**Hand-over after visit: heavy test stand for hexapods**

The customer builds and qualifies hexapod positioners and has to measure them at any mounting angle. He wants a lift-and-turn test stand of the gantry type. It comes with one medium-load hexapod and a dummy load on it. We expect two sets a year.

**Stand**
- Carries 7 t at any angle through a full turn. The load's centre lies up to 1.2 m off the mounting face.
- For loading, the face points up, 0.9 m above the floor at most. For testing, the turn axis rises to at least 1.7 m, within 2.5 minutes. Turning: at least 4 degrees/s.
- Stays put for hours, also without power.
- Seats round bases up to 1.7 m across, flat within 0.1 mm. Other loads use M20 threads on a 300 mm grid.

**Hexapod**
- Carries 400 kg at any mounting angle; dummy load at least 280 kg.
- Travel, one direction at a time: 100 mm each way sideways, 45 mm up and down, 12 degrees tilt, 25 degrees yaw.
- Must swap between his test tables. Each has six M16 threads (three on a 440 mm radius, three on 565) and two 20 mm reamed holes, 866 mm apart, give or take 0.3.

**Site**
- Indoor hall, some dust, 15 to 35 °C, concrete floor that may be drilled.
- Bay 6.0 x 3.6 m, 4.0 m high, including everything of ours that swings. Stand without load: 10 t at most.
- 400 V three-phase, 32 A. Electrical equipment to EN 60204-1.

**Cost**
Build cost about €140,000 a set.

**Our means**
We are a lifting-gear builder: folding, welding, turning, sawing, routing, laser and plasma cutting on 1.5 m wide tables, and milling up to about a metre. The long grinder removes 0.5 mm at most. Steel is stocked in inch sizes. Outside we have foundries, forges, gear cutters, moulders, platers, heat treaters and the usual drive and bearing suppliers.

# The design

## What 7 t at 1.2 m asks for

The payload weighs 68.7 kN. With its centre 1.2 m off a fixed turn axis, it needs 68.7 × 1.2 = 82 kN m to turn. That figure shapes the stand more than the weight does.

I estimate the cradle (beam and side plates) at 3.8 t, and discs and carriages at 2 t. The seat's centre lies 100 mm off mid-span, so the busier column lifts 68.7 × (0.5 + 100/3770) + 28.5 = 65 kN.

For the hexapod the worst case is a platform nearly on edge. At mid stroke the sideways pull alone puts about F/(3 sin 29.6°) on one strut, or 3.0 kN for 400 kg plus a platform of about 50 kg. With some pull along the hexapod's axis as well, it is 3.1 kN at most. That is for a load centred about 30 mm beyond the platform; a centre further out adds to it.

## Choices that set the layout

| Question | Chosen | Rejected, and why |
|---|---|---|
| Turning an off-centre load | Cradle slides on the turning discs to six positions, 145 mm apart | Fixed axis: 82 kN m, against 22 from a 2.2 kW drive |
| Lifting | Trapezoidal screw Tr 70 x 10 in each column | Ball screw of the same lead: 65 kN drives it back with 103 N m, so only gearbox and motor brake would hold it. Hydraulics: leakage lets the load creep during a long test |
| Beam | Welded box, 700 mm deep | Solid 150 mm slab of the same outline: 5.2 t, which takes the stand over 10 t, and it still sags about 0.3 mm under 7 t. The box bends under 0.05 mm, shear aside |
| Flat face on a welded beam | Separate ground facing, bedded in resin and screwed on | Milling the welded deck: our mills don't take it, and contract milling of a 2.8 m beam works against the cost aim |
| Strut drive | Preloaded ball screw with a brake | Trapezoidal screw: locks by itself, but its play shows whenever the strut's load reverses |

## Lift: the carriage only rests on its nut

A 3 kW brake motor and 28:1 worm box give 20 × 28 × 0.8 = 448 N m. At 4.97 N m per kN that lifts 90 kN a column. The speed is 1430/28 × 10/60 = 8.5 mm/s. The thread's lead angle is 2.8 degrees, against a friction angle of nearly 6, so it holds by itself.

The screw hangs from a roller thrust bearing, so the load pulls on it. The carriage rests on the bronze nut through spherical washers and isn't bolted to it. If the cradle lands on something, the drive can't push it down, and a seat switch stops the lift. An unloaded safety nut follows 2.5 mm below.

Four size 45 blocks guide each carriage. The side plate hangs 0.42 m from the screw, so each block takes about 65 × 0.42/0.86/2 = 16 kN. An unbalance of 15 kN m adds 15/(4 × 0.43) = 9 kN sideways. The dynamic rating is 77.

## Turn and offset: balance first, torque second

The drive gives 14.7 × 250 × 157/23 × 0.89 = 22 kN m at 5 degrees/s. Two spring-applied callipers hold 2 × 18 kN × 0.63 m = 23 kN m. Unbalance is limited to 15.

Each step moves the balanced load centre by 145 × (7 + 3.8)/7 = 224 mm. The six positions suit centres from 40 to 1,160 mm off the face. Midway between steps, 115 mm of error leaves 7.9 kN m, and the rest allows at least 100 mm of sideways error.

The offset has no drive of its own, which saves cost. The beam stands face up on four feet, four taper bolts are drawn, and the lift slides the discs along the side plates. Each bolt's even share is 10.8 t × 9.81/4 = 26.5 kN. On the busier side, one bolt that bears alone carries 68.7 × 0.527 + 3.8 × 9.81/2 = 55 kN, and a break could drop the loaded cradle. The bolts are therefore 50 mm thick, and 43 in the latch groove. There 55 kN on an arm of 32 mm puts 225 MPa, and tempered 42CrMo4 breaks at 900 or more: lifting gear's factor of four, with nothing to spare. The groove's notch, under a load that reverses in each turn, is to be worked out before release. A 40 mm bolt with a 33 mm groove would see 500 MPa, a factor of only 1.8. Sprung latches free the bolts only while two switches feel the floor.

## A hexapod that fits every table

The struts lean 29.6 degrees. Motor, 10:1 reducer and 5 mm lead give 0.75 × 10 × 0.9 × 2π/0.005 = 8.5 kN. The 1 N m brake holds 12.6 kN before friction.

Two round dowels would jam in holes whose spacing varies by 0.3 mm. One dowel is therefore round and the other a diamond pin with 0.58 mm of room along the line. It needs 0.3, plus 0.15 for an aluminium base on a steel face at 35 °C.

## Two sets a year: cut, weld, turn

No mould or die pays at this volume.

| Pieces | Material | Process and what it asks |
|---|---|---|
| Columns, carriages, beam, discs, side plates | S355 | Plasma or laser cut, or sawn, then mostly welded. Large seats have only 0.5 mm to grind, so plates are levelled and weldments straightened first |
| Mounting face and two wings | S355 | Laser cut; three plates, as the seat is wider than the table |
| Thrust housing, brake ring, rotor shaft | C45 | Turned; the brake ring is cut and ground |
| Pinion, joint pins | 16MnCr5 | Turned, case-hardened; the pinion is hobbed |
| Forks, centre blocks, index bolts and bushes | 42CrMo4 | Turned or milled |
| Hexapod plates, strut housings | 6061-T6 | Routed or turned; light where the struts carry it |
| Cabinets | DC01, 1.52 mm | Laser cut and bent |

Geared motors, slewing rings, rails, screws, bearings, brakes, encoders, slip ring and switchgear are bought.

## Getting power to a cradle that turns

A cable chain behind each column's posts feeds its carriage. The hexapod's cable goes on through a slip ring, a small chain that follows the offset, and the beam. It ends in a junction box sunk behind the face, which stays there when another load is mounted. The struts run on 48 V: six at 5.8 A take 35 of the supply's 40 A.

## Assembly and service

1. Anchor the drive column and bolt the beam to it.
2. Push the idle column up to the beam, bolt it on and anchor it last, so the beam as welded sets the span.
3. Mount the hexapod, dummy load, cabinets and cables.

The ring's teeth are greased through a hatch. At the fourth offset position the slip ring comes out through the disc's bore and the side plate's window.

## Check against the brief

| Target | Verdict |
|---|---|
| 7 t, centre to 1.2 m, full turn | Met by drive and callipers, if the centre is within about 100 mm sideways; the index bolts just reach their factor, notch aside; proof load to be tested |
| Face 0.9 m or lower for loading | Met: 765 mm, standing on its feet |
| Axis to 1.7 m in 2.5 minutes | Met: 1,925 mm at the limit switch; 950 mm takes 112 s |
| 4 degrees/s | Met: 5 |
| Holds without power | Met for lift and turn; struts to be tested at the ends of travel |
| 1.7 m bases, M20 grid | Met: the face is 1,934 mm wide at the bulge; 18 threads |
| Flat within 0.1 mm | To be tested |
| Hexapod 400 kg | 3.1 of 8.5 kN at mid stroke; ends of travel to be tested, and the customer asked how far out his loads' centres lie |
| Hexapod travel | Strokes suffice: yaw needs most, 78 out of 102 mm. Joint swing to be tested |
| Dummy load 280 kg | Met: disc 255 and adapter 68 kg |
| Swaps between tables, 15 to 35 °C | Met if our own base's holes are true within 0.13 mm: the tables and the heat use 0.45 of 0.58. The round dowel is 0.01 mm oversize and may bind: ask for the holes' fit, and grind its free end to suit |
| Dust | Sealed doors and filtered fans; to be tested. The cabinets' heat at 35 °C is still to be worked out |
| Bay 6.0 x 3.6 x 4.0 m | Met: 5.07 x 3.16 x 3.52 m, swung at the last step with the lift up |
| 10 t | Met: 8.2 t estimated |
| 400 V, 32 A | Met: about 25 A with everything running, at a power factor of 0.7 |
| EN 60204-1 | To be tested |
| €140,000 | Not costed; parts and hours have to be priced before release. Stock plate, the bedded facing and the undriven offset serve it |

Weak spots:
- The lift blocks' screws lie under ring and disc and can't be re-tightened, so they are threadlocked. If that can't be shown to last, the blocks must be screwed from the rail side, like the offset's.
- The columns are kept level only electrically; 2 mm of difference stops both. That stop is to be tested with one drive cut off.
- A spare stop bar has to be reamed together with its side plate.
- The hexapod turns only at the first three offset positions.

design.py (build123d, millimetres) builds the pieces and their assembly, and ends with product, the parts list, where each made piece names the folder of its shop programs. Its other words: bodies: what moves as one, the first standing still; joins: how the copies of a body hold; joints: a tree, each at 0 in the pose drawn; stops: copies that meet at the end of a range; loops: pins that close a linkage; couples: gears, screws, belts and cables; cables: drawn only; order: each copy with the way it comes from, and how far; show: about six seconds of the product at work; stands: false if it is held, hung or bolted down; mounted: what a wall, door or bench holds; slings: cloth or cord fast to two bodies; yearly: how many are made in a year; spec: the ratings, loads, sizes and flows of such a product; turn: leaves its place by turning; drives: what moves each axis; tools: tool points with their payload; tolerances: datums, sizes and fits that matter, by piece. Part 1 of 6:

FILE: design.py
"""Two-column lift-and-turn test stand with a hexapod and a dummy load on its beam."""

import math
from functools import cache

from build123d import *

# Plate, tube and bar have the nearest inch stock sizes
# No mill here takes the large pieces, and the grinder takes 0.5 at most: in place of 3 mm of milling stock, plates are levelled, and weldments are stress-relieved
# and straightened to 0.3 on the surface table before their seats are ground


def polar(radius, angle):
    return radius * math.cos(math.radians(angle)), radius * math.sin(math.radians(angle))


def circle_of(count, radius, start=0):
    return [polar(radius, start + 360 * k / count) for k in range(count)]


def grid(xs, ys):
    return [(x, y) for x in xs for y in ys]


def pair(size):
    return -size, size


def mirrored(half):
    """A whole outline from the corners of its right half."""
    return [*half, *[(-c[0], *c[1:]) for c in half[::-1]]]


# ---------------------------------------------------------------- screws (ISO 4762, 4017, 273)
PITCH = {3: 0.5, 4: 0.7, 5: 0.8, 6: 1, 8: 1.25, 10: 1.5, 12: 1.75, 16: 2, 18: 1, 20: 2.5, 24: 3, 30: 2}  # M18 and M30 are fine threads
CLEAR = {3: 3.4, 4: 4.5, 5: 5.5, 6: 6.6, 8: 9, 10: 11, 12: 13.5, 16: 17.5, 20: 22, 24: 25}
SINK = {3: 6.5, 4: 8, 6: 11, 10: 18, 12: 20, 16: 26}
CAP_HEAD = {3: (5.5, 2.5), 4: (7, 3), 5: (8.5, 4), 6: (10, 5), 8: (13, 6), 10: (16, 8), 12: (18, 10), 16: (24, 14), 20: (30, 17)}
FLAT_HEAD = {5: (11.2, 3.1), 10: (22.4, 6.2), 16: (33.6, 8.8)}
NUT_H = {8: 6.8, 16: 14.8}
HEX_HEAD = {8: (13, 5.3), 10: (16, 6.4), 16: (24, 10), 20: (30, 12.5), 24: (36, 15)}
LEAD_IN = 0.5
DOWEL, FLANGE_DOWEL, RAIL_DOWEL, FORK_DOWEL = (20, 70), (12, 40), (12, 60), (6, 16)  # diameter and length
DOWEL_M6, DOWEL_SEAT = 0.01, FLANGE_DOWEL[0] - 0.03  # a dowel's oversize, and the hole of those that only their fit keeps
NIPPLE_D, GREASE_WAY = 6, 5  # DIN 71412 A, M6
PROX_D, PROX_PITCH, PROX_L = 8, 1, 45  # inductive switch, IEC 60947-5-2

# ---------------------------------------------------------------- column frame; x runs outward from the lift screw
COLUMN_X = 1885
FLOOR_T, FLOOR_IN, FLOOR_OUT, FLOOR_Y = 25.4, -355, 615, 710
FLOOR_NOTCH = [(FLOOR_IN, 300, 20), (-170, 240, 20)]
FLOOR_SLOT = (460, 70, 100)
ANCHORS = grid((-300, 560), pair(645))
LEVELLERS = grid((-290, 550), pair(595))
ANCHOR_L, ANCHOR_HOLE = 80, 20  # the 18 drill of a bonded M16 anchor passes
EARTH_FLOOR, EARTH_BACK, EARTH_WASHER, EARTH_LUG_T, EARTH_LUG_L, EARTH_BARREL = (490, -655), (60, -60), (8.4, 15, 0.8), 1.5, 32, 11
EARTH_BUILDING = (FLOOR_SLOT[0], -190)
FOOT_W, FOOT_H, FOOT_L, FOOT_X, FOOT_Y = 152.4, 101.6, 790, 132, 424
TUBE, TUBE_WALL, TUBE_R = 101.6, 7.94, 12.7
FOOT_TOP = FLOOR_T + FOOT_H
CROSS_L = 2 * FOOT_Y - FOOT_W
POST_D, POST_FRONT, POST_Y = 203.2, -85, 180
POST_BACK = POST_FRONT + POST_D
HEAD_Z, HEAD_T = 2545, 31.75
HEAD_TOP = HEAD_Z + HEAD_T
HEAD_SEAT, HEAD_SEAT_W = HEAD_TOP - 0.5, 220  # ground square to the rail strips after welding
POST_L = HEAD_Z - FLOOR_T
HEAD_FRONT = -105
HEAD_CORNERS = [(HEAD_FRONT, 270), (160, 485), (340, 485)]
BRACE_X, BRACE_LEAN = 460, 4.5
BRACE_L = (HEAD_Z - FOOT_TOP) / math.cos(math.radians(BRACE_LEAN))


def brace_x(z):
    """The brace's middle at a height."""
    return BRACE_X - (z - FOOT_TOP) * math.tan(math.radians(BRACE_LEAN))


VENTS = grid([POST_FRONT + POST_D / 2], pair(POST_Y)) + grid([brace_x(HEAD_Z)], pair(FOOT_Y))  # vents of the closed tubes
VENT_D = 10
LUG_T, LUG_R, LUG_HOLE, LUG_RISE, LUG_FOOT = 12.7, 35, 36, 55, 100
LUG_X, LUG_Y, EYE_Z = 45, 340, 215
SIGN_W, SIGN_H, SIGN_LEG, SIGN_T = 500, 100, 50, 4.76
SIGN_Z = 2605
ARM, ARM_Z, ARM_END = 38.1, 1090, 160
ARM_ROOT = brace_x(ARM_Z) - TUBE / 2 / math.cos(math.radians(BRACE_LEAN))
CAM_STRIP_W, CAM_STRIP_T, CAM_STRIP_L, CAM_Y = 38.1, 6.35, 2340, 162
CAM_L, CAM_LAND, CAM_H = 110, 70, 36
STRAP_W, STRAP_T = 38.1, 9.525
CONDUIT, CONDUIT_Z, CONDUIT_GAP, CONDUIT_CLIPS = (28.5, 32, 1150), 1200, 34, (100, 575, 1050)
TRUNKING, TRUNKING_WALL, TRUNKING_X, TRUNKING_Z = (60, 720, 25), 2, 6, 615

# ---------------------------------------------------------------- profile rails, size 45 (DIN 645)
RAIL_W, RAIL_H, RAIL_WAIST, RAIL_PITCH, RAIL_END, RAIL_SEAT = 45, 38, 35, 105, 35, 21
GUIDE_H, BLOCK_W, BLOCK_BODY, BLOCK_L, BLOCK_STEEL, BLOCK_FLANGE, BLOCK_GAP = 60, 120, 82, 140, 100, 22, 9.5
BLOCK_HOLES = grid(pair(50), pair(40))
LIFT_HOLES, OFFSET_HOLES = 23, 14
LIFT_RAIL_Z = 1330
STRIP_W, STRIP_STOCK, STRIP_T = 76.2, 31.75, 31.3
BLOCK_DOWELS, RAIL_DOWELS = grid(pair(50), [0]), [k * RAIL_PITCH for k in (-6, -2, 2, 6)]  # they take the side load on the offset's master guide


def rail_length(count):
    return (count - 1) * RAIL_PITCH + 2 * RAIL_END


def rail_holes(count):
    return [(k - (count - 1) / 2) * RAIL_PITCH for k in range(count)]


# ---------------------------------------------------------------- carriage; y runs up from the turn axis
AXIS_Z = 1585
STRIP_FACE = POST_FRONT - STRIP_T
CARRIAGE_BACK = STRIP_FACE - GUIDE_H
CARRIAGE_STOCK, CARRIAGE_T, CARRIAGE_W, CARRIAGE_H = 25.4, 24.5, 600, 1000
CARRIAGE_FRONT = CARRIAGE_BACK - CARRIAGE_T
LIFT_BLOCKS = grid(pair(POST_Y), pair(428))
LIFT_BLOCK_SCREWS = [(x + u, y + v) for x, y in LIFT_BLOCKS for u, v in BLOCK_HOLES]
LIFT_RANGE, OVERRUN, LIFT_STOP = [-880, 360], 20, (160, 101.6, 31.75)  # the limit switches open an overrun before the cheeks meet the stops
IDLE_R, CABLE_BORE = 420, 100
CHEEK_T, CHEEK_H, CHEEK_Y, CHEEK_END = 19.05, 560, 100, 135
CHEEK_L = CHEEK_END - CARRIAGE_BACK
BACK_SCREWS = grid(pair(CHEEK_Y + CHEEK_T / 2), pair(180))
NUT_PLATE_T, NUT_PLATE_Z = 38.1, 100
BACK_T, BACK_FROM, BACK_TO, BACK_LOW, BACK_HIGH = 9.53, -330, 130, -315, 280
BACK_FACE = CHEEK_END + BACK_T
BACK_CABLE_HOLE = (-86, 0, 36)
SWITCH_SIZE, SWITCH_Y, SWITCH_ZS, SWITCH_SCREWS = (50, 26, 16), 121, (70, 120), [(-17, 0), (-3, 0)]
CAM_ZS = [AXIS_Z + end + z + way * (CAM_LAND / 2 - OVERRUN) for end, z, way in zip(LIFT_RANGE, SWITCH_ZS, pair(1))]
CHAIN_W, CHAIN_H, CHAIN_WALL, CHAIN_PAD = 76, 40, 5, 4
CHAIN_X, CHAIN_EAR, CHAIN_SCREWS, CHAIN_LINKS = 205, 60, pair(20), (2, 8, 5)  # links down, round and up
ARM_FACE = TUBE / 2 - FOOT_Y
CHAIN_Y, CHAIN_R = (BACK_TO + ARM_FACE) / 2, (BACK_TO - ARM_FACE - CHAIN_H) / 2 - CHAIN_PAD
CHAIN_PITCH = 2 * CHAIN_R * math.sin(math.pi / 2 / CHAIN_LINKS[1])
CHAIN_LOOP_Z = ARM_Z - CHAIN_EAR - CHAIN_LINKS[0] * CHAIN_PITCH
CHAIN_END_Z = CHAIN_LOOP_Z + CHAIN_LINKS[2] * CHAIN_PITCH + CHAIN_EAR
BRACKET_END, BRACKET_LOW, BRACKET_HIGH = 250, -80, 20
SPLITTER, SPLITTER_AT, SPLITTER_SCREWS, SPLITTER_PORTS = (54, 120, 22), (-10, 0), grid([0], pair(52)), [*grid(pair(14), (-6, 12, 30)), (0, -30)]
SLIP_D, SLIP_L, SLIP_FLANGE, SLIP_SPIGOT, SLIP_SCREWS = 110, 64, (140, 6), 20, circle_of(4, 62, 45)  # slip ring of the hexapod's cable
SLIP_HUB, SLIP_PIN, SLIP_PIN_D, SLIP_ARM_T = (60, 139), (0, 90), 10, 4
SLIP_PLUG, SENSOR_PLUG, SOCKET_L, PLUG_GAP = (23, 27, 40), (12, 15, 36), 12, 2  # thread, outside and length
SLIP_INLET, SLIP_SENSOR, SLIP_OUTLET_Z = (30, 0), (20, 26), 83

# ---------------------------------------------------------------- lift drive
LEAD_D, LEAD_PITCH, LEAD_JOURNAL, LEAD_DRIVE, LEAD_TAIL, STUB_D = 70, 10, 60, 45, 40, 10  # Tr 70 x 10
LEAD_KEY, KEY_PROUD = (14, 9, 100), 3.5  # DIN 6885
SPIGOT_D, CUFF_L, BELLOWS_D, BELLOWS_ROOT, BELLOWS_FOLD, BELLOWS_WALL = 110, 30, 150, 116, 36, 2
SCREW_FOOT_H, FOOT_BUSH = 150, (LEAD_TAIL, 44, 40)
FOOT_FLANGE, FOOT_SCREWS, FOOT_HOLE, FOOT_WASHER, TAIL_PLAY = (176, 15), circle_of(4, 72, 45), 16, (10.5, 30, 2.5), 0.5  # it is set to the hanging screw, 3 each way
NUT_FLANGE_D, NUT_FLANGE_T, NUT_L, SAFETY_L, SAFETY_GAP = 170, 25, 120, 60, LEAD_PITCH / 4
NUT_SCREWS, NUT_GUIDE, NUT_FLOAT = circle_of(4, 71, 45), (16, 60), 2  # shoulder screws, ISO 7379, and the nut's play on them each way
BALL_SEAT_T, BALL_SEAT_R, BALL_SEAT_RIM, NUT_WAY = 18, 200, 4, 118  # the spherical washers between nut and carriage
LOAD_NUT_Z = NUT_PLATE_Z - BALL_SEAT_T
SEAT_SWITCH, SEAT_SWITCH_GAP, SEAT_SWITCH_SINK = (0, 73), 0.5, (24, 18)
WEAR_SWITCH, WEAR_LEAD_Z, WEAR_WAY, GUN_WAY = (0, -73), 165, 17.5, 30
THRUST, COUNTER = (LEAD_JOURNAL, 95, 26), (LEAD_JOURNAL, 85, 17)  # 81212 carries the screw, 81112 holds it down
THRUST_WASHER, COUNTER_WASHER, LEAD_COLLAR = 7.5, 4.75, 20
HEAD_BUSH = (LEAD_JOURNAL, 65, 40)
HEAD_NUT = (LEAD_JOURNAL, 90, 26)  # KMT 12
HOUSING_D, HOUSING_T, HOUSING_DROP, THRUST_Z, COUNTER_Z, HOUSING_NIPPLE = 180, 22, 77, -7, -53, -55
HOUSING_SCREWS = circle_of(4, 74)
GEAR_PLATE_T, GEAR_PLATE_BORE, GEAR_PLATE_SCREWS = 25.4, 100, grid(pair(66), pair(33))
LIFT_BOX, LIFT_BOX_Y, WORM_Y, WORM_Z, WORM_D, WORM_L, MOTOR_SHAFT = (200, 260, 130), 25, 100, 65, 40, 80, 20
LIFT_BOX_SCREWS = [(x, LIFT_BOX_Y + y) for x, y in grid(pair(82), pair(112))]
LIFT_MOTOR = dict(neck=135, fins=180, cowl=390, end=545, d=190, cowl_d=200)
LIFT_RATIO, LIFT_POSTS, LIFT_POST_H, LIFT_BRIDGE = 28, grid(pair(50), pair(50)), 80, 130
POST_H, POST_AF, BRIDGE_W, BRIDGE_T = 60, 13, 40, 4.76
ENCODER_D, ENCODER_H, ENCODER_CAP, ENCODER_SCREWS, ENCODER_PLUG, ENCODER_GAP = 58, 36, 26, grid([0], pair(22)), 85, 1
COUPLING_D, COUPLING_L, COUPLING_Z, COUPLING_GRIP = 26, 40, 27, 16

# ---------------------------------------------------------------- turn drive
MODULE, RING_TEETH, PINION_TEETH, BACKLASH, TOOTH_W = 6, 157, 23, 0.3, 66
ROOT_FILLET = [(0, 0.4), (0.04, 0.24), (0.1, 0.16), (0.2, 0.09), (0.35, 0.04)]  # as the hob leaves it, in modules up and sideways
PINION_Y = MODULE * (RING_TEETH + PINION_TEETH) / 2
SLEW_H, SLEW_STEP, SLEW_BORE, SLEW_RACE, SLEW_OUT, SLEW_SEAT = 102, 15, 690, 800, 920, 70
INNER_SCREWS, OUTER_SCREWS = circle_of(24, 365, 7.5), circle_of(24, 436)
INNER_DOWELS, OUTER_DOWELS, RING_DOWEL_IN, RACE_NIPPLE = circle_of(2, 365, 90), circle_of(2, 436, 97.5), 17, polar(365, 180)
HATCH_AT, HATCH_D, HATCH_SCREWS = (-480, 0), 70, grid([0], pair(55))  # the teeth are seen and greased through it
PINION_W, PINION_GAP, PINION_BORE, PINION_RECESS = 76, 4, 56, (76, 20)
SPLINES, SPLINE_D, SPLINE_W = 8, 62, 10  # ISO 14, 8 x 56 x 62
END_WASHER = (72, 8)
GUARD_R, GUARD_NOSE, GUARD_T, GUARD_W, GUARD_LAND = 532, 220, 4.76, 82, 7
GUARD_ANGLE = math.degrees(math.acos((GUARD_R - GUARD_NOSE) / PINION_Y))
FLANGE_D, FLANGE_T, PILOT_D = 400, 20, 160
FLANGE_SCREWS, FLANGE_DOWELS = circle_of(8, 175, 22.5), circle_of(2, 175, 90)
GUARD_LID_R, GUARD_LID_T, GEAR_SEAL_T = 480, 3.04, 2
TURN_BOX = dict(back=-170, front=250, low=-160, high=275, near=100, far=364)
TURN_MOTOR = dict(neck=340, fins=385, cowl=600, end=845, d=176, cowl_d=190)
TURN_MOTOR_X, TURN_MOTOR_Z, BEVEL_R = 80, 232, 130
TURN_RATIO, TURN_POSTS = 250, grid([0], pair(140))
DISC_D, DISC_STOCK, DISC_T = 1160, 31.75, 31
DISC_BORE, KEY_HOLE, KEY_HOLE_D = 150, polar(365, 291.5), 30  # the slip ring comes out, and the inner ring's screws are reached, through the side plate's window
DISC_BACK = CARRIAGE_FRONT - SLEW_H
DISC_FACE = DISC_BACK - DISC_T
BRAKE_D, BRAKE_BORE, BRAKE_STOCK, BRAKE_T = 1330, 1060, 12.7, 11.8
BRAKE_SCREWS = circle_of(12, 562, 15)
CALLIPER_ANGLE = {"drive": 140, "idle": 40}
CALLIPER_IN, CALLIPER_OUT, CALLIPER_W, CALLIPER_JAW = 595, 730, 160, 45
CALLIPER_SCREWS = grid((630, 700), pair(55))

# ---------------------------------------------------------------- cradle; origin on the turn axis
SIDE_STOCK, SIDE_T, FACE_Z, SIDE_TOP, SIDE_Y, NECK_Y = 50.8, 50, -15, 700, 700, 360
SIDE_OUT = DISC_FACE - GUIDE_H
SIDE_X = COLUMN_X + SIDE_OUT - SIDE_T
SIDE_HEAD = [(SIDE_Y, FACE_Z, 25), (SIDE_Y, SIDE_TOP, 25)]
EAR_Z = -995
SIDE_LEG = [(430, -1173, 20), (430, EAR_Z, 20), (NECK_Y, EAR_Z, 10), (NECK_Y, -110, 10), (420, -110, 10), (420, FACE_Z, 10)]
PORT_D, AXIS_PORT, BEAM_PORTS, LEG_PORT = 250, (0, 43), grid(pair(425), [445]), (0, -868)
WINDOW_W, WINDOW_TOP, WINDOW_H = 304, -265, 377
EYE_HOLES, EYE_D, SIGHT_HOLE = grid((-385, 0, 385), (-1125, 648)), 48, (0, -100, 11)
BEAM_DOWELS, BEAM_PIN_D, BEAM_PIN_HEAD, FLAG_W, FLAG_SPAN, FLAG_T = grid(pair(668), [338]), 25, (44, 8), 44, 58, 9.53
BEAM_SCREWS = [(x, y + step) for x, y in BEAM_DOWELS for rise in (143, 224, 305) for step in pair(rise)]
OFFSET_Y, OFFSET_RAIL_Z = 280, -427.5
OFFSET_BLOCKS = grid(pair(OFFSET_Y), pair(220))
OFFSET_BLOCK_SCREWS = [(x + u, y + v) for x, y in OFFSET_BLOCKS for u, v in BLOCK_HOLES]
STOP_BAR, KEEPER, KEEPER_SLOTS, KEEPER_SLOT = (360, 110, 38.1), (280, 90, 22), grid(pair(52), [-10]), (55, 18, 11)
KEEPER_SCREWS = [(x, y + step) for x, y in KEEPER_SLOTS for step in pair(15)]
STOP_BAR_Z, STOP_BAR_SCREWS, STOP_BAR_DOWELS = WINDOW_TOP + STOP_BAR[1] / 2, grid(pair(52), [30]), grid(pair(155), [30])
INDEX_X, INDEX_AF, INDEX_HEAD = 105, 24, 14
INDEX_THREAD, INDEX_PITCH, INDEX_D, INDEX_PLAY, INDEX_WAY, INDEX_STEP, INDEX_STEPS = 30, PITCH[30], 50, 0.04, 60, 145, 6
INDEX_TAPER, INDEX_REACH, INDEX_STROKE, INDEX_GROOVE = 8, 24, 27, (43, 13.5)  # the taper's half angle lets go by itself
INDEX_COLLAR, COLLAR_IN, COLLAR_BORE_L = 58, 13, 16  # the bolt's rear land, how far it enters the stop bar, and its bore there
LOCK_L, LOCK_NOSE, LOCK_THREAD_L, LOCK_Z = 45, 6.5, 15, COLLAR_IN - 2  # lock switch with a fixed shoulder
LATCH, LATCH_THREAD, LATCH_PIN, LATCH_STROKE = (32, 60), (18, 20), 12, 5  # solenoid latch of an index bolt
LATCH_REACH = (STOP_BAR[1] - INDEX_GROOVE[0]) / 2 - 0.5
SEAT_D, SEAT_L, SEAT_COLLAR, SEAT_TIGHT = 60, 30, (72, 20), 0.05  # the index bushes
INDEX_BOLTS, INDEX_SEATS = grid(pair(INDEX_X), [0]), grid(pair(INDEX_X), [STOP_BAR_Z + k * INDEX_STEP for k in range(INDEX_STEPS)])
STOP_BLOCK, STOP_BLOCK_SCREWS = (230, 136, 38.1), grid(pair(60), pair(36))
STOP_BLOCK_Z = WINDOW_TOP - STOP_BLOCK[1] / 2
CLAMP_Y, CLAMP_Z, CLAMP_W, CLAMP_TOE, CLAMP_HEEL, JAW_T = 392, -165, 63.5, -49, 45, 19.05
CLAMP_PLAY = 0.5  # on each face of the side plate
CLAMP_H = GUIDE_H + SIDE_T + CLAMP_PLAY
CLAMP_WALL, PAD_T, PAD_GAP, CLAMP_WASHER = -26, 25.4, 0.3, (25, 44, 4)
CLAMP_PAD = [(-42, 0), (-29, 0), (-29, 95, 12), (1, 95, 12), (1, 0), (14, 0), (14, 36, 12), (44, 36, 12), (44, 0), (70, 0), (70, 52, 12), (16, 52, 5), (16, 118, 20), (-42, 118, 20)]
OFFSET_RANGE = [0, CLAMP_Z - CLAMP_W / 2 - EAR_Z]
SLIDE_W, SLIDE_H, SLIDE_WALL, SLIDE_R, SLIDE_Y, SLIDE_LOOP_Z, SLIDE_LINKS = 30, 26, 4, 75, -500, 580, (5, 4, 7)  # the offset's cable chain; links up, round and down
SLIDE_PITCH = 2 * SLIDE_R * math.sin(math.pi / 2 / SLIDE_LINKS[1])
SLIDE_SCREWS, SLIDE_FOOT = grid([SLIDE_PITCH / 2], pair(20)), (GUIDE_H - SLIDE_W) / 2
SLIDE_ENDS = [[(SLIDE_Y + way * SLIDE_R + y, SLIDE_LOOP_Z - links * SLIDE_PITCH - x) for x, y in SLIDE_SCREWS] for way, links in ((1, SLIDE_LINKS[0]), (-1, SLIDE_LINKS[2]))]
DISC_SLOT, DISC_SLOT_AT, SADDLE_AT, SADDLE_SCREWS, SIDE_CABLE_HOLE = (140, 40), (-230, 57), (-365, 57), grid([0], pair(18)), (SLIDE_Y - SLIDE_R, 75, 64)
END_STOCK, END_T, END_CABLE_HOLE = 25.4, 24.9, (0, 85, 90)
END_SHIM_W, END_SHIM_T = 90, 1.52
BEAM_L = 2 * (SIDE_X - END_SHIM_T - END_T)
BEAM_Y, WEB_LAND, BEAM_TOP = 633, 8, 685
FACING_STOCK, FACING_T, DECK_T, WEB_T = 9.53, 9.1, 25.4, 9.53
BED_T, FACING_SINK = 2, 0.3  # the resin under the facing, and how deep its screws lie
FACING_CONE = FLAT_HEAD[10][0] + 2 * FACING_SINK
DECK_Z = FACE_Z + FACING_T + BED_T
DECK_TOP = DECK_Z + DECK_T
WEB_H, WEB_Y = BEAM_TOP - WEB_T - DECK_TOP, BEAM_Y - WEB_LAND
RIB_XS, RIB_CORNER = (-900, -410, 250, 530, 1000), 25
BEAM_FOOT, BEAM_FEET = (127, 65), grid([RIB_XS[k] + WEB_T / 2 for k in (0, -1)], pair(250))  # the beam stands on them while the offset is set
HEXAPOD_X, BULGE_R, BULGE_Y = 100, 1020, 975
FACET_X, FACET_Y, FACET_TOE, FACET_H = 400, 920, 780, 645
LANDING_THREAD, LANDING_PROUD, LANDING_SWITCHES = (18, 12), 4, [(RIB_XS[0] + 50, 0), (RIB_XS[-1] - 40, 0)]
FACING_SCREWS, WING_SCREWS = grid([380 * (k - 3.5) for k in range(8)], (*pair(200), *pair(560))), [*grid(pair(450), [740]), (0, 900)]
WELL_D, TRAY, TRAY_T, TRAY_R, TRAY_HOLE = 290, (330, 220, 26), 4.76, 7, 70  # the junction box lies in a well, wholly behind the face
WELL_DEPTH = DECK_TOP + TRAY[2] - FACE_Z
FIXINGS = [at for at in grid(range(-600, 601, 300), range(-450, 451, 300)) if math.hypot(*at) > WELL_D]  # M20, for loads other than this hexapod

# ---------------------------------------------------------------- hexapod; z runs from the mounting face to the load
BASE_T, BASE_R, BASE_LOBE, BASE_BORE = 63.5, 610, 12.5, 600
BASE_SCREWS, BASE_DOWELS, BASE_DOWEL_OUT = circle_of(3, 440, 60) + circle_of(3, 565, 60), [polar(500, angle) for angle in pair(60)], 25
FACE_DOWELS = [(HEXAPOD_X + x, y) for x, y in BASE_DOWELS]
DIAMOND_D, DIAMOND_LAND, DIAMOND_FLANK = 19.85, 2, 30  # the base's second pin: across its lands, their width, and the flanks' half angle
DIAMOND_OUT, DIAMOND_SINK, DIAMOND_TIGHT = 20, 1, 0.04  # it enters the face after the round dowel, and its round shank stays inside the base
PLATFORM_T, PLATFORM_R, PLATFORM_LOBE, PLATFORM_BORE = 60, 400, 18.5, 300
JOINT_X, BASE_JOINT_Y, TOP_JOINT_Y, PIN_RISE, JOINT_RISE = 315, 410, 64, 20, 608
BASE_PIN_Z = BASE_T + PIN_RISE
TOP_PIN_Z = BASE_PIN_Z + JOINT_RISE
PLATFORM_Z = TOP_PIN_Z + PIN_RISE
STRUT_L = math.hypot(BASE_JOINT_Y - TOP_JOINT_Y, JOINT_RISE)
STRUT_RANGE = [-80, 102]  # 15 degrees of tilt take 70 in, 30 degrees of yaw 96 out
SPACER_D, SPACER_T = 660, 4.76
ADAPTER_D, ADAPTER_T, ADAPTER_AF = 800, 60, 774
MIRROR_HOLES = grid((-62.5, -37.5, -12.5, 12.5, 37.5, 62.5), pair(12.5))
LOAD_D, LOAD_BORE, LOAD_SINK = 760, 180, 33.8
LOAD_T = 76.2  # the nearest plate to 75
ADAPTER_SCREWS, LOAD_SCREWS = circle_of(6, 225, 30), circle_of(6, 225)
PLATFORM_SCREWS = circle_of(3, 255, 60)
ADAPTER_DOWELS, ADAPTER_DOWEL_IN = circle_of(2, 225, 15), 18
SLING_ANGLES = (45, 135, 225, 315)
JUNCTION, JUNCTION_SCREWS, JUNCTION_R, JUNCTION_ANGLE = (200, 200, 40), grid(pair(82), pair(82)), 55, 30

# ---------------------------------------------------------------- universal joint
FORK_D, FORK_W, FORK_GAP, FORK_BACK, FORK_FLOOR, EAR_R, EAR_FOOT = 80, 70, 44, 45, 25, 21, 35
FORK_SCREWS, FORK_SINK, FORK_SEAT_D, FORK_RIM = grid([0], pair(27)), 11, 80.1, 2
FORK_DOWEL_X, FORK_DOWEL_DEPTH, FORK_BEVEL = 27, 11, 1.5
PIN_D, PIN_TIGHT, PIN_OFFSET, PIN_CAP_D, PIN_CAP_T, PIN_CAP_SINK = 20, 0.03, 38, 33, 4, 11.2
SHIM = (20.5, 36, 1)
CENTRE_W = FORK_GAP - 2 * SHIM[2]
NEEDLE, NEEDLE_PRELOAD = (PIN_D, 26, 30), 0.005  # HK2030
NEEDLE_SEAT, NEEDLE_CIRCLE = NEEDLE[1] - 0.04, PIN_D + PIN_TIGHT - NEEDLE_PRELOAD

# ---------------------------------------------------------------- strut; z runs from the pin in the base fork
STRUT_D, STRUT_FLAT, STRUT_SCREWS = 100, 44, circle_of(6, 45.5)
CAP_Z, CASE_Z, CAP_END, CASE_END, CARRIER_END, TUBE_FLANGE_END, GUIDE_END = PIN_OFFSET + FORK_BACK, 93, 100, 222, 230, 240, 480
REAR_BORE, FRONT_BORE = 82, 78
SENSOR_D, SENSOR_Z, SENSOR_SCREWS, MAGNET = 34, 90, grid([0], pair(12)), (6, 3)
SHIELD_Z, SHIELD_END, SHIELD_SCREWS, SHIELD_WAY = 133, 141, circle_of(3, 38, 30), (0, 33, 8)
WAVE_WASHER, WAVE_Z, WAVE_H, WAVE_PRESS = (15.5, 18.7, 0.25), 135, 1.5, 0.2
HOLD_D, HOLD_L, HOLD_SCREWS = 56, 29, circle_of(3, 24, 30)  # holding brake
STATOR_D, STATOR_BORE, STACK_Z, STACK_L, WINDING, ROTOR_BORE, AIR_GAP = 70, 51, 150, 10, 5, 40, 0.6
ROTOR_BEARING, WALL_Z, WALL_END = (8, 19, 6), 166, 173  # 698
ROTOR_SEAT_R, JOURNAL_R = ROTOR_BEARING[1] / 2 + 0.005, ROTOR_BEARING[0] / 2 + 0.003  # H7, in which the outer rings slide, and k5
REAR_SHOULDER = WAVE_Z + WAVE_H + ROTOR_BEARING[2]
SHAFT_Z, SHAFT_FLAT, SHAFT_FLAT_END = 101, 3.2, 133
SUN_SEAT, SUN_RELIEF = (4, 22), (4.6, 12)  # the rotor shaft's bores for the sun pinion's shank: diameter and depth
SUN_TIGHT, SUN_GRIP, SUN_END_GAP = 0.015, 8, 0.5
REDUCER_D, REDUCER_Z, REDUCER_SCREWS, REDUCER_RATIO, RING_GEAR_D = FRONT_BORE - 0.04, 174, circle_of(4, 33, 45), 10, 56
SUPPORT, SUPPORT_Z, SCREW_NUT = (15, 45, 25), 203, (15, 25, 8)  # double-row angular-contact bearing and its lock nut
SEAT_Z = SUPPORT_Z + 0.2  # the bearing stands proud of its seat, so that the ring gear clamps it
ROTOR_RACE, SUPPORT_RACE = (5.75, -0.3), (12.5, 3)  # radius between the rings, and the balls' track
BALL_D, BALL_LEAD, BALL_DRIVE, BALL_DRIVE_AF, BALL_Z = 20, 5, 12, 10, 186
BALL_NUT_Z, BALL_NUT_D, BALL_NUT_L, BALL_FLANGE_D, BALL_FLANGE_T, BALL_NUT_SCREWS, BALL_NUT_SINK = 318, 36, 53, 60, 12, circle_of(4, 23.5, 45), 6.2
GUIDE_D, GUIDE_BORE, BUSH_D, BUSH_L, CLIP_T, CLIP_GROOVE = 72, 62, 63, 22, 2, 66
ROD_D, ROD_BORE, PISTON_D, PISTON_L, BAND = 50, 25, 61, 20, (58.9, 61.9, 9.7)
ROD_Z = BALL_NUT_Z + BALL_FLANGE_T
BUSH_Z = ROD_Z + PISTON_L + STRUT_RANGE[1]
COLLAR_Z = GUIDE_END - STRUT_RANGE[0]
ROD_END, COLLAR_END = COLLAR_Z + 5, STRUT_L - CAP_Z
COLLAR_D, COLLAR_NOSE, COLLAR_CONE, COLLAR_SCREWS, COLLAR_GRIP = 88, 66, 24, circle_of(4, 18.5, 45), 14
WIPER_Z, WIPER_GROOVE = 16, (55.2, 4.15)
LIMIT_Y, LIMIT_D, LIMIT_L, LIMIT_WAY_Z, LIMIT_GROOVE = 27.5, 4, 25, 207, 5.556
LIMIT_Z = BALL_NUT_Z + STRUT_RANGE[0] - 0.7 - LIMIT_L  # it is set by a gauge, and sees the nut's flange at any twist, 1.8 before the stop
BREATHER_D, BREATHER_Z = 2, 246
BOX_W, BOX_L, BOX_H, BOX_Z, BOX_BEVEL, BOX_SCREWS = 47, 124, 30, 158, 4, grid(pair(14), pair(57))
BOX_ROOM, BOX_FLOOR, BOX_LEDGE, SOCKET_Y, SOCKET_D, SOCKET_PITCH = (39, 105), 4, 20, -41, 16, 1
BOARD_W, BOARD_L, BOARD_T, BOARD_Y, BOARD_SCREWS = 36, 78, 1.6, 11, [(-13.5, -34.5), (13.5, 34.5)]
LEAD_WINDOW = (16, 118)
PLUG_PEG = (4.7, 3)  # the power plugs' pegs: from the edge, and across
BOARD_PLUGS = dict(supply=(-10.5, -39), motor=(2.5, -39), hall=(3, 35), encoder=(14.5, 7.5), brake=(-6, 35), switch=(12, 35))

# ---------------------------------------------------------------- cabinets; z runs from the back to the door
CABINET, CABINET_D, SHEET_T, SHEET_R, DOOR_D, SHELL_LIP = 600, 190, 1.52, 2, 20, 52
SHELL_H = CABINET - 2 * SHEET_T
HINGE_YS, HINGE_SPAN, HINGE_IN, HINGE_T, TAPPING_D, TAPPING_HOLE = pair(200), 24, 7, 3, 4.2, 3.3
LOCK_SLEEVE, LOCK_T, CLINCH_HOLE, GEAR_FOOT = 12, 8, 8.7, 5.5
CABINET_X, CABINET_Z = 300, 1501
CABINET_SCREWS = grid(pair(220), pair(277))
PANEL_T, PANEL_W, PANEL_H, PANEL_STUDS = 4.76, 484, 536, grid(pair(228), pair(257))
SEAL, SEAL_W, SEAL_T, SEAL_SQUEEZE, SEAL_LAND = 582, 8, 6, 2, 12  # the seal's middle line and section
SEAL_RIM_H = DOOR_D - SHEET_T - SEAL_T + SEAL_SQUEEZE
DOOR_STUD, SHELL_STUD, STUD_L = (215, -255), (270, -220), 15
GLANDS, GLAND_D, BUS_SOCKET = [(40 * k, 135 if k % 2 else 80) for k in range(-4, 5)], 25, (170, 140)
FAN, FAN_T, FANS, FAN_SCREWS, FILTER_T, SLOT_W, SLOT_PITCH = 80, 25, grid(pair(245), [105]), grid(pair(35.75), pair(35.75)), 10, 6, 10  # air goes in and out through the floor
LAMP_AT, LAMP_D, LAMP_H, HANDLE_AT, HANDLE_SPAN, HANDLE_H = (-225, 85), 70, 190, (20, 85), 140, 75
HANDLE_SCREWS = [(HANDLE_AT[0] + x, HANDLE_AT[1]) for x in pair(HANDLE_SPAN / 2)]
BUTTON_HOLE = 22.3  # IEC 60947-5-1
DISPLAY_AT, DISPLAY, DISPLAY_CUT, DISPLAY_SCREWS = (-135, 40), (165, 100, 8), (134, 80), grid(pair(75), pair(42))
BUTTONS, SELECTORS = grid((85, 185), (7, -90)), grid((-180, -125, -70), [-89])
STOP_AT, ISOLATOR_AT, LOCKS = (-115, -196), (135, -196), grid([-264], pair(158))
# Switchgear on the panels: width, height, depth
GEAR = {"Inverter": (100, 230, 135), "Controller": (150, 110, 75), "Safety relay": (45, 110, 110), "Contactor": (55, 110, 95), "Power supply": (125, 150, 125),
        "Strut supply": (125, 150, 125), "DC contactor": (70, 56, 90), "Calliper relay": (36, 56, 70), "Breaker": (54, 90, 75), "Shunt regulator": (40, 110, 100), "Terminal row": (440, 60, 45)}
PANEL_GEAR = {
    "drive": [("Inverter", -160, 120), ("Inverter", -20, 120), ("Power supply", 150, 150), ("Terminal row", 0, -190)],
    "idle": [("Inverter", 185, 130), ("Strut supply", 50, 175), ("Controller", -130, 190), ("Safety relay", -200, 10), ("Contactor", -120, 10), ("Contactor", -50, 10),
             ("Breaker", 30, 10), ("Shunt regulator", 95, 10), ("DC contactor", -160, -108), ("DC contactor", -85, -108), ("Calliper relay", -10, -108), ("Terminal row", 0, -190)],
}


def gear_screws(name):
    return grid([0], pair(GEAR[name][1] / 2 + 8)) if name != "Terminal row" else grid(pair(GEAR[name][0] / 2 + 8), [0])


# ---------------------------------------------------------------- turned outlines: radius, z, chamfer
SCREW_FOOT = [(FOOT_FLANGE[0] / 2, 0, 1), (FOOT_FLANGE[0] / 2, FOOT_FLANGE[1], 1), (SPIGOT_D / 2, FOOT_FLANGE[1]), (SPIGOT_D / 2, SCREW_FOOT_H, 1), (FOOT_BUSH[1] / 2, SCREW_FOOT_H, 1),
              (FOOT_BUSH[1] / 2, SCREW_FOOT_H - FOOT_BUSH[2]), (21, SCREW_FOOT_H - FOOT_BUSH[2]), (21, SCREW_FOOT_H - 60), (12.5, SCREW_FOOT_H - 60), (12.5, 0)]
THRUST_HOUSING = [(COUNTER[1] / 2 + 0.1, -HOUSING_DROP, 1), (SPIGOT_D / 2, -HOUSING_DROP, 1), (SPIGOT_D / 2, 0), (HOUSING_D / 2, 0, 1), (HOUSING_D / 2, HOUSING_T, 1),
                  (THRUST[1] / 2 + 0.1, HOUSING_T, 1), (THRUST[1] / 2 + 0.1, THRUST_Z), (HEAD_BUSH[1] / 2, THRUST_Z, 1), (HEAD_BUSH[1] / 2, COUNTER_Z, 1), (COUNTER[1] / 2 + 0.1, COUNTER_Z)]
PINION_BLANK = [(PINION_BORE / 2, 0, 1), (MODULE * (PINION_TEETH + 2) / 2, 0), (MODULE * (PINION_TEETH + 2) / 2, PINION_W), (PINION_RECESS[0] / 2, PINION_W, 1),
                (PINION_RECESS[0] / 2, PINION_W - PINION_RECESS[1]), (PINION_BORE / 2, PINION_W - PINION_RECESS[1])]
WASHER = [(CLEAR[16] / 2, 0), (END_WASHER[0] / 2, 0, 1), (END_WASHER[0] / 2, END_WASHER[1], 1), (CLEAR[16] / 2, END_WASHER[1])]
INDEX_R, INDEX_SLOPE, INDEX_MOUTH, INDEX_NECK = (INDEX_D - INDEX_PLAY) / 2, math.tan(math.radians(INDEX_TAPER)), SEAT_COLLAR[1] - GUIDE_H - SIDE_T, KEEPER[2] + 2
INDEX_COLLAR_R, INDEX_EDGE = (INDEX_COLLAR - INDEX_PLAY) / 2, -SIDE_T - COLLAR_IN
INDEX_BOLT = [(0, INDEX_MOUTH - INDEX_REACH), (INDEX_R - (INDEX_REACH + 1) * INDEX_SLOPE, INDEX_MOUTH - INDEX_REACH, 1.5), (INDEX_R, INDEX_MOUTH + 1), (INDEX_R, INDEX_EDGE),
              (INDEX_COLLAR_R, INDEX_EDGE, 0.3), (INDEX_COLLAR_R, -INDEX_STROKE, 1), (INDEX_THREAD / 2, -INDEX_STROKE),
              (INDEX_THREAD / 2, INDEX_NECK, 1), (13.5, INDEX_NECK), (13.5, INDEX_NECK + INDEX_HEAD, 1), (0, INDEX_NECK + INDEX_HEAD)]
INDEX_RELIEF = (13.5, -INDEX_STROKE, 6 - INDEX_STROKE)  # DIN 76
INDEX_SLOT = (INDEX_GROOVE[0] / 2, INDEX_EDGE - INDEX_GROOVE[1], INDEX_EDGE)
SEAT_BORE_R = INDEX_R - (INDEX_REACH + 4) * INDEX_SLOPE
INDEX_BUSH = [(SEAT_BORE_R, -SEAT_L), ((SEAT_D + SEAT_TIGHT) / 2, -SEAT_L, 1), ((SEAT_D + SEAT_TIGHT) / 2, 0), (SEAT_COLLAR[0] / 2, 0), (SEAT_COLLAR[0] / 2, SEAT_COLLAR[1], 1),
              (INDEX_R - INDEX_SLOPE, SEAT_COLLAR[1], LEAD_IN), (SEAT_BORE_R, SEAT_COLLAR[1] - INDEX_REACH - 3)]
BEAM_PIN_L = END_T + END_SHIM_T + SIDE_T - 0.5
BEAM_PIN = [(0, -BEAM_PIN_L), (BEAM_PIN_D / 2 - 0.03, -BEAM_PIN_L, 2), (BEAM_PIN_D / 2 - 0.03, 0), (BEAM_PIN_HEAD[0] / 2, 0), (BEAM_PIN_HEAD[0] / 2, BEAM_PIN_HEAD[1], 3), (0, BEAM_PIN_HEAD[1])]
DIAMOND_SHANK_R, DIAMOND_IN = (DOWEL[0] + DIAMOND_TIGHT) / 2, DOWEL[1] - BASE_DOWEL_OUT
DIAMOND_BLANK = [(0, -DIAMOND_OUT), (DIAMOND_D / 2, -DIAMOND_OUT, 1), (DIAMOND_D / 2, DIAMOND_SINK), (DIAMOND_SHANK_R, DIAMOND_SINK + 1), (DIAMOND_SHANK_R, DIAMOND_IN, 1), (0, DIAMOND_IN)]
FORK_BLANK = [(0, -FORK_BACK), (FORK_D / 2, -FORK_BACK, LEAD_IN), (FORK_D / 2, EAR_R), (0, EAR_R)]
PIN_R = (PIN_D + PIN_TIGHT) / 2
PIN = [(0, 0.2 - FORK_W), (PIN_R - 0.8, 0.2 - FORK_W), (PIN_R, 3.2 - FORK_W), (PIN_R, 0), (PIN_CAP_D / 2, 0), (PIN_CAP_D / 2, PIN_CAP_T, 1), (0, PIN_CAP_T)]
PIN_CAP = [(CLEAR[5] / 2, 0), (PIN_CAP_D / 2, 0), (PIN_CAP_D / 2, PIN_CAP_T, 1), (PIN_CAP_SINK / 2, PIN_CAP_T), (CLEAR[5] / 2, PIN_CAP_T - (PIN_CAP_SINK - CLEAR[5]) / 2)]
END_CAP = [(0, CAP_Z), (FORK_SEAT_D / 2, CAP_Z), (FORK_SEAT_D / 2, CAP_Z - FORK_RIM, LEAD_IN), (STRUT_D / 2, CAP_Z - FORK_RIM, LEAD_IN), (STRUT_D / 2, CASE_Z, LEAD_IN),
           (REAR_BORE / 2 - 0.02, CASE_Z), (REAR_BORE / 2 - 0.02, CAP_END, LEAD_IN), (SENSOR_D / 2 + 1, CAP_END, LEAD_IN), (SENSOR_D / 2 + 1, SENSOR_Z), (0, SENSOR_Z)]

DRIVE_HOUSING = [(REAR_BORE / 2, CASE_Z, LEAD_IN), (STRUT_D / 2, CASE_Z, LEAD_IN), (STRUT_D / 2, CASE_END, LEAD_IN), (FRONT_BORE / 2, CASE_END, LEAD_IN), (FRONT_BORE / 2, WALL_END + 0.5),
                 (8.5, WALL_END + 0.5), (8.5, WALL_Z + ROTOR_BEARING[2]), (ROTOR_SEAT_R, WALL_Z + ROTOR_BEARING[2]), (ROTOR_SEAT_R, WALL_Z, 0.3), (STATOR_D / 2 - 1, WALL_Z),
                 (STATOR_D / 2 - 1, STACK_Z + STACK_L), (STATOR_D / 2 + 0.025, STACK_Z + STACK_L), (STATOR_D / 2 + 0.025, SHIELD_END, 0.3), (REAR_BORE / 2, SHIELD_END)]
SHIELD = [(8, SHIELD_Z), (REAR_BORE / 2 - 0.02, SHIELD_Z, LEAD_IN), (REAR_BORE / 2 - 0.02, SHIELD_END, LEAD_IN), (13, SHIELD_END), (13, REAR_SHOULDER, 0.3),
          (ROTOR_SEAT_R, REAR_SHOULDER, 0.3), (ROTOR_SEAT_R, WAVE_Z), (8, WAVE_Z)]
ROTOR_SHAFT = [(0, SHAFT_Z), (JOURNAL_R, SHAFT_Z, 0.3), (JOURNAL_R, REAR_SHOULDER), (5.5, REAR_SHOULDER), (5.5, STACK_Z - 1), (ROTOR_BORE / 2 - 0.02, STACK_Z - 1, LEAD_IN),
               (ROTOR_BORE / 2 - 0.02, STACK_Z + STACK_L + 1), (22, STACK_Z + STACK_L + 1), (22, STACK_Z + STACK_L + 3), (5.5, STACK_Z + STACK_L + 3), (5.5, WALL_Z),
               (JOURNAL_R, WALL_Z), (JOURNAL_R, WALL_END, 0.3), (0, WALL_END)]
CARRIER = [(SUPPORT[1] / 2, SEAT_Z, LEAD_IN), (FRONT_BORE / 2 - 0.02, SEAT_Z, LEAD_IN), (FRONT_BORE / 2 - 0.02, CASE_END), (STRUT_D / 2, CASE_END, LEAD_IN), (STRUT_D / 2, CARRIER_END, LEAD_IN),
           (GUIDE_BORE / 2 - 0.02, CARRIER_END), (GUIDE_BORE / 2 - 0.02, CARRIER_END + 2, LEAD_IN), (18, CARRIER_END + 2, LEAD_IN), (18, SUPPORT_Z + SUPPORT[2]), (SUPPORT[1] / 2, SUPPORT_Z + SUPPORT[2])]
GUIDE_TUBE = [(GUIDE_BORE / 2, CARRIER_END, 1), (STRUT_D / 2, CARRIER_END, LEAD_IN), (STRUT_D / 2, TUBE_FLANGE_END, LEAD_IN), (GUIDE_D / 2, TUBE_FLANGE_END), (GUIDE_D / 2, GUIDE_END, 1),
              (BUSH_D / 2, GUIDE_END, LEAD_IN), (BUSH_D / 2, BUSH_Z), (GUIDE_BORE / 2, BUSH_Z)]
CLIP_SLOT = (CLIP_GROOVE / 2, BUSH_Z + BUSH_L, BUSH_Z + BUSH_L + CLIP_T + 0.15)  # DIN 472
GUIDE_BUSH = [(ROD_D / 2 + 0.03, 0, LEAD_IN), (BUSH_D / 2 - 0.02, 0, LEAD_IN), (BUSH_D / 2 - 0.02, BUSH_L, LEAD_IN), (ROD_D / 2 + 0.03, BUSH_L, LEAD_IN)]
WIPER_SLOT = (WIPER_GROOVE[0] / 2, WIPER_Z - WIPER_GROOVE[1] / 2, WIPER_Z + WIPER_GROOVE[1] / 2)
PUSH_TUBE = [(BALL_NUT_D / 2 + 0.02, ROD_Z, LEAD_IN), (PISTON_D / 2, ROD_Z, LEAD_IN), (PISTON_D / 2, ROD_Z + PISTON_L, LEAD_IN), (ROD_D / 2, ROD_Z + PISTON_L), (ROD_D / 2, ROD_END, 1),
             (ROD_BORE / 2, ROD_END), (ROD_BORE / 2, BALL_NUT_Z + BALL_NUT_L + 2), (BALL_NUT_D / 2 + 0.02, BALL_NUT_Z + BALL_NUT_L + 2)]
BAND_SLOT = (BAND[0] / 2, ROD_Z + 5, ROD_Z + 5.2 + BAND[2])
COLLAR = [(0, ROD_END), (ROD_D / 2 + 0.03, ROD_END), (ROD_D / 2 + 0.03, COLLAR_Z, LEAD_IN), (COLLAR_NOSE / 2, COLLAR_Z, LEAD_IN), (COLLAR_NOSE / 2, COLLAR_Z + 10), (COLLAR_D / 2, COLLAR_Z + COLLAR_CONE),
          (COLLAR_D / 2, COLLAR_END + FORK_RIM, LEAD_IN), (FORK_SEAT_D / 2, COLLAR_END + FORK_RIM, LEAD_IN), (FORK_SEAT_D / 2, COLLAR_END), (0, COLLAR_END)]


# ================================================================ features
LOW = (Align.CENTER, Align.CENTER, Align.MIN)
HIGH = (Align.CENTER, Align.CENTER, Align.MAX)
CUT = Mode.SUBTRACT


def top(z):
    return Plane.XY.offset(z)


def under(z):
    return Plane((0, 0, z), x_dir=(1, 0, 0), z_dir=(0, 0, -1))


def facing_x(x, way=1):
    return Plane((x, 0, 0), x_dir=(0, way, 0), z_dir=(way, 0, 0))


def facing_y(y, way=1):
    return Plane((0, y, 0), x_dir=(-way, 0, 0), z_dir=(0, way, 0))


def rim_face(angle, radius, z):
    return Plane((*polar(radius, angle), z), x_dir=(*polar(1, angle + 90), 0), z_dir=(*polar(1, angle), 0))


def shifted(points, by):
    return [(by[0] + x, by[1] + y) for x, y in points]


def flipped(points):
    return [(x, -y) for x, y in points]


def spots(face, points):
    return [face.location * Pos(*p) for p in points]


def holes(face, points, d, depth):
    """Holes sunk into a face; a thread is a hole of its major diameter."""
    with Locations(*spots(face, points)):
        Cylinder(d / 2, depth, align=HIGH, mode=CUT)


def sunk_holes(face, points, screw, sink, depth):
    """Counterbored holes for socket cap screws."""
    holes(face, points, CLEAR[screw], depth)
    holes(face, points, SINK[screw], sink)


def lead_ins(face, points, d, size=LEAD_IN):
    """Chamfers the mouths of holes."""
    with Locations(*spots(face, points)):
        Cone(d / 2, d / 2 + size, size, align=HIGH, mode=CUT)


def bosses(face, points, d, height):
    with Locations(*spots(face, points)):
        Cylinder(d / 2, height, align=LOW)


def brick(xs, ys, zs, mode=Mode.ADD):
    with Locations((sum(xs) / 2, sum(ys) / 2, sum(zs) / 2)):
        Box(xs[1] - xs[0], ys[1] - ys[0], zs[1] - zs[0], mode=mode)


def outline(corners, plane=Plane.XY):
    """A sketch through corners; a third number rounds the corner."""
    with BuildSketch() as sketch:
        Polygon(*[c[:2] for c in corners], align=None)
        for c in corners:
            if len(c) > 2:
                fillet(sketch.vertices().sort_by_distance((*c[:2], 0))[0], c[2])
    return plane * sketch.sketch


def chamfered(corners):
    """The points of a turned outline, with its chamfers."""
    points = []
    for before, corner, after in zip(corners[-1:] + corners[:-1], corners, corners[1:] + corners[:1]):
        if len(corner) == 2:
            points.append(corner)
            continue
        for other in (before, after):
            share = corner[2] / math.dist(corner[:2], other[:2])
            points.append(tuple(a + (b - a) * share for a, b in zip(corner[:2], other[:2])))
    return points


def turned(corners, plane=Plane.XY, mode=Mode.ADD):
    """Revolves an outline about the plane's normal."""
    revolve(plane * outline(chamfered(corners), Plane.XZ), Axis(plane.origin, plane.z_dir), mode=mode)


def hoop(r0, r1, z0, z1, mode=Mode.ADD):
    turned([(r0, z0), (r1, z0), (r1, z1), (r0, z1)], mode=mode)


def plate(sketch, thickness, mode=Mode.ADD):
    extrude(sketch, amount=thickness, dir=(0, 0, 1), mode=mode)


def hollow_section(width, height, wall=TUBE_WALL, radius=TUBE_R):
    with BuildSketch() as sketch:
        RectangleRounded(width, height, radius)
        RectangleRounded(width - 2 * wall, height - 2 * wall, radius - wall, mode=CUT)
    return sketch.sketch


def tangent_point(radius, point, side):
    """Where a line from a point touches a circle about the origin."""
    return polar(radius, math.degrees(math.atan2(point[1], point[0]) + side * math.acos(radius / math.hypot(*point))))


def ear(radius, foot, rise):
    """A round end about the origin, on a foot that lies below it."""
    touch = tangent_point(radius, (foot / 2, -rise), 1)
    with BuildSketch() as sketch:
        with BuildLine():
            Polyline((-touch[0], touch[1]), (-foot / 2, -rise), (foot / 2, -rise), touch)
            ThreePointArc(touch, (0, radius), (-touch[0], touch[1]))
        make_face()
    return sketch.sketch


def gear_outline(teeth):
    """Involute teeth of 20 degrees, the first on x."""
    pitch, pressure = MODULE * teeth / 2, math.radians(20)
    base, root, tip = pitch * math.cos(pressure), pitch - 1.25 * MODULE, pitch + MODULE

    def half(r):
        roll = math.acos(min(base / r, 1))
        return math.degrees((math.pi * MODULE / 2 - BACKLASH) / (2 * pitch) + math.tan(pressure) - pressure - math.tan(roll) + roll)

    start, step, edges = max(base, root), 360 / teeth, []
    radii = [start + (tip - start) * f for f in (0, 0.08, 0.25, 0.5, 0.75, 1)]
    for k in range(teeth):
        at = lambda r, side, turn=0, wider=0: Vector(polar(r, (k + turn) * step + side * (half(r) + math.degrees(wider * MODULE / r))))
        for side in pair(1):
            edges.append(Edge.make_spline([at(r, side) for r in radii]))
            if start > root:
                edges.append(Edge.make_spline([*[at(root + up * MODULE, side, 0, wider) for up, wider in ROOT_FILLET], at(start, side)]))
        edges.append(Edge.make_three_point_arc(at(tip, -1), at(tip, 0), at(tip, 1)))
        foot = ROOT_FILLET[0][1] if start > root else 0
        edges.append(Edge.make_three_point_arc(at(root, 1, 0, foot), at(root, 0, 0.5), at(root, -1, 1, foot)))
    return Face(Wire(edges))


# ================================================================ column frame
@cache
def make_floor_plate():
    half = [(FLOOR_OUT, FLOOR_Y, 20), (FLOOR_IN, FLOOR_Y, 20), *FLOOR_NOTCH]
    with BuildPart() as part:
        plate(outline([*half, *[(x, -y, r) for x, y, r in half[::-1]]]), FLOOR_T)
        with BuildSketch(), Locations((FLOOR_SLOT[0], 0)):
            RectangleRounded(*FLOOR_SLOT[1:], 15)
        extrude(amount=FLOOR_T, mode=CUT)
        holes(top(FLOOR_T), ANCHORS, ANCHOR_HOLE, FLOOR_T)
        holes(top(FLOOR_T), LEVELLERS, 16, FLOOR_T)
        holes(top(FLOOR_T), FOOT_SCREWS, 10, FLOOR_T)
        holes(top(FLOOR_T), [EARTH_FLOOR, EARTH_BUILDING], 8, FLOOR_T)
    return part.part


@cache
def make_foot_tube():
    with BuildPart() as part:
        extrude(hollow_section(FOOT_W, FOOT_H), amount=FOOT_L / 2, both=True)
    return part.part


@cache
def make_cross_tube():
    with BuildPart() as part:
        extrude(hollow_section(TUBE, TUBE), amount=CROSS_L / 2, both=True)
    return part.part


@cache
def make_post():
    with BuildPart() as part:
        extrude(hollow_section(POST_D, TUBE), amount=POST_L / 2, both=True)
    return part.part


@cache
def make_brace():
    with BuildPart() as part:
        extrude(hollow_section(TUBE, TUBE), amount=BRACE_L / 2 + TUBE, both=True)
        normal = Vector(math.sin(math.radians(BRACE_LEAN)), 0, math.cos(math.radians(BRACE_LEAN)))
        for way in pair(1):  # both ends are level when it leans
            split(bisect_by=Plane((0, 0, way * BRACE_L / 2), z_dir=normal * -way))
    return part.part


@cache
def make_rail_strip():
    with BuildPart() as part:
        Box(STRIP_W, rail_length(LIFT_HOLES), STRIP_T, align=LOW)
        holes(top(STRIP_T), grid([0], rail_holes(LIFT_HOLES)), 12, STRIP_T)
    return part.part


@cache
def make_head_plate():
    with BuildPart() as part:
        plate(outline([*[(x, -y, 8) for x, y in HEAD_CORNERS], *[(x, y, 8) for x, y in HEAD_CORNERS[::-1]]]), HEAD_T)
        holes(top(HEAD_T), [(0, 0)], SPIGOT_D + 2, HEAD_T)
        holes(top(HEAD_T), HOUSING_SCREWS, 12, HEAD_T)
        holes(top(HEAD_T), VENTS, VENT_D, HEAD_T)
        brick((HEAD_FRONT, HEAD_CORNERS[-1][0]), pair(HEAD_SEAT_W / 2), (HEAD_SEAT - HEAD_Z, HEAD_T), CUT)
    return part.part


@cache
def make_lifting_lug():
    with BuildPart() as part:
        plate(ear(LUG_R, LUG_FOOT, LUG_RISE), LUG_T)
        holes(top(LUG_T), [(0, 0)], LUG_HOLE, LUG_T)
    return part.part


@cache
def make_sign_plate():
    foot = HEAD_Z + 8 - SIGN_Z
    with BuildPart() as part:
        plate(outline(mirrored([(SIGN_W / 2 - SIGN_LEG, 0, 5), (SIGN_W / 2 - SIGN_LEG, foot, 3), (SIGN_W / 2, foot, 3), (SIGN_W / 2, SIGN_H, 5)])), SIGN_T)
    return part.part


@cache
def make_chain_arm():
    """Its root is sawn to the brace's lean."""
    lean = ARM / 2 * math.tan(math.radians(BRACE_LEAN))
    with BuildPart() as part:
        plate(outline([(ARM_END, -ARM / 2), (ARM_ROOT + lean, -ARM / 2), (ARM_ROOT - lean, ARM / 2), (ARM_END, ARM / 2)]), ARM)
        holes(under(0), [(CHAIN_X + step, 0) for step in CHAIN_SCREWS], 6, 14)
    return part.part


@cache
def make_cam_strip():
    with BuildPart() as part:
        Box(CAM_STRIP_W, CAM_STRIP_L, CAM_STRIP_T, align=LOW)
    return part.part


@cache
def make_switch_cam():
    with BuildPart() as part:
        plate(outline(mirrored([(CAM_L / 2, 0), (CAM_LAND / 2, CAM_H, 5)])), LUG_T)
    return part.part


@cache
def make_cabinet_strap():
    with BuildPart() as part:
        Box(CABINET, STRAP_W, STRAP_T, align=LOW)
        holes(top(STRAP_T), grid(pair(CABINET_SCREWS[-1][0]), [0]), 8, STRAP_T)
    return part.part


@cache
def make_screw_foot():
    with BuildPart() as part:
        turned(SCREW_FOOT)
        holes(top(FOOT_FLANGE[1]), FOOT_SCREWS, FOOT_HOLE, FOOT_FLANGE[1])
    return part.part


@cache
def make_lift_stop():
    """Welded across the inside of a post, in the way of a cheek: 90 kN of a stalled drive give 50 MPa in its seams."""
    with BuildPart() as part:
        Box(*LIFT_STOP, align=LOW)
    return part.part


HOUSING_PORT = rim_face(HOUSING_NIPPLE, HOUSING_D / 2, HOUSING_T / 2)


@cache
def make_thrust_housing():
    with BuildPart() as part:
        turned(THRUST_HOUSING)
        sunk_holes(top(HOUSING_T), HOUSING_SCREWS, 12, 13, HOUSING_T)
        holes(top(HOUSING_T), GEAR_PLATE_SCREWS, 10, HOUSING_T)
        holes(HOUSING_PORT, [(0, 0)], NIPPLE_D, 8)
        holes(HOUSING_PORT, [(0, 0)], GREASE_WAY, (HOUSING_D - THRUST[1]) / 2 + 1)
    return part.part
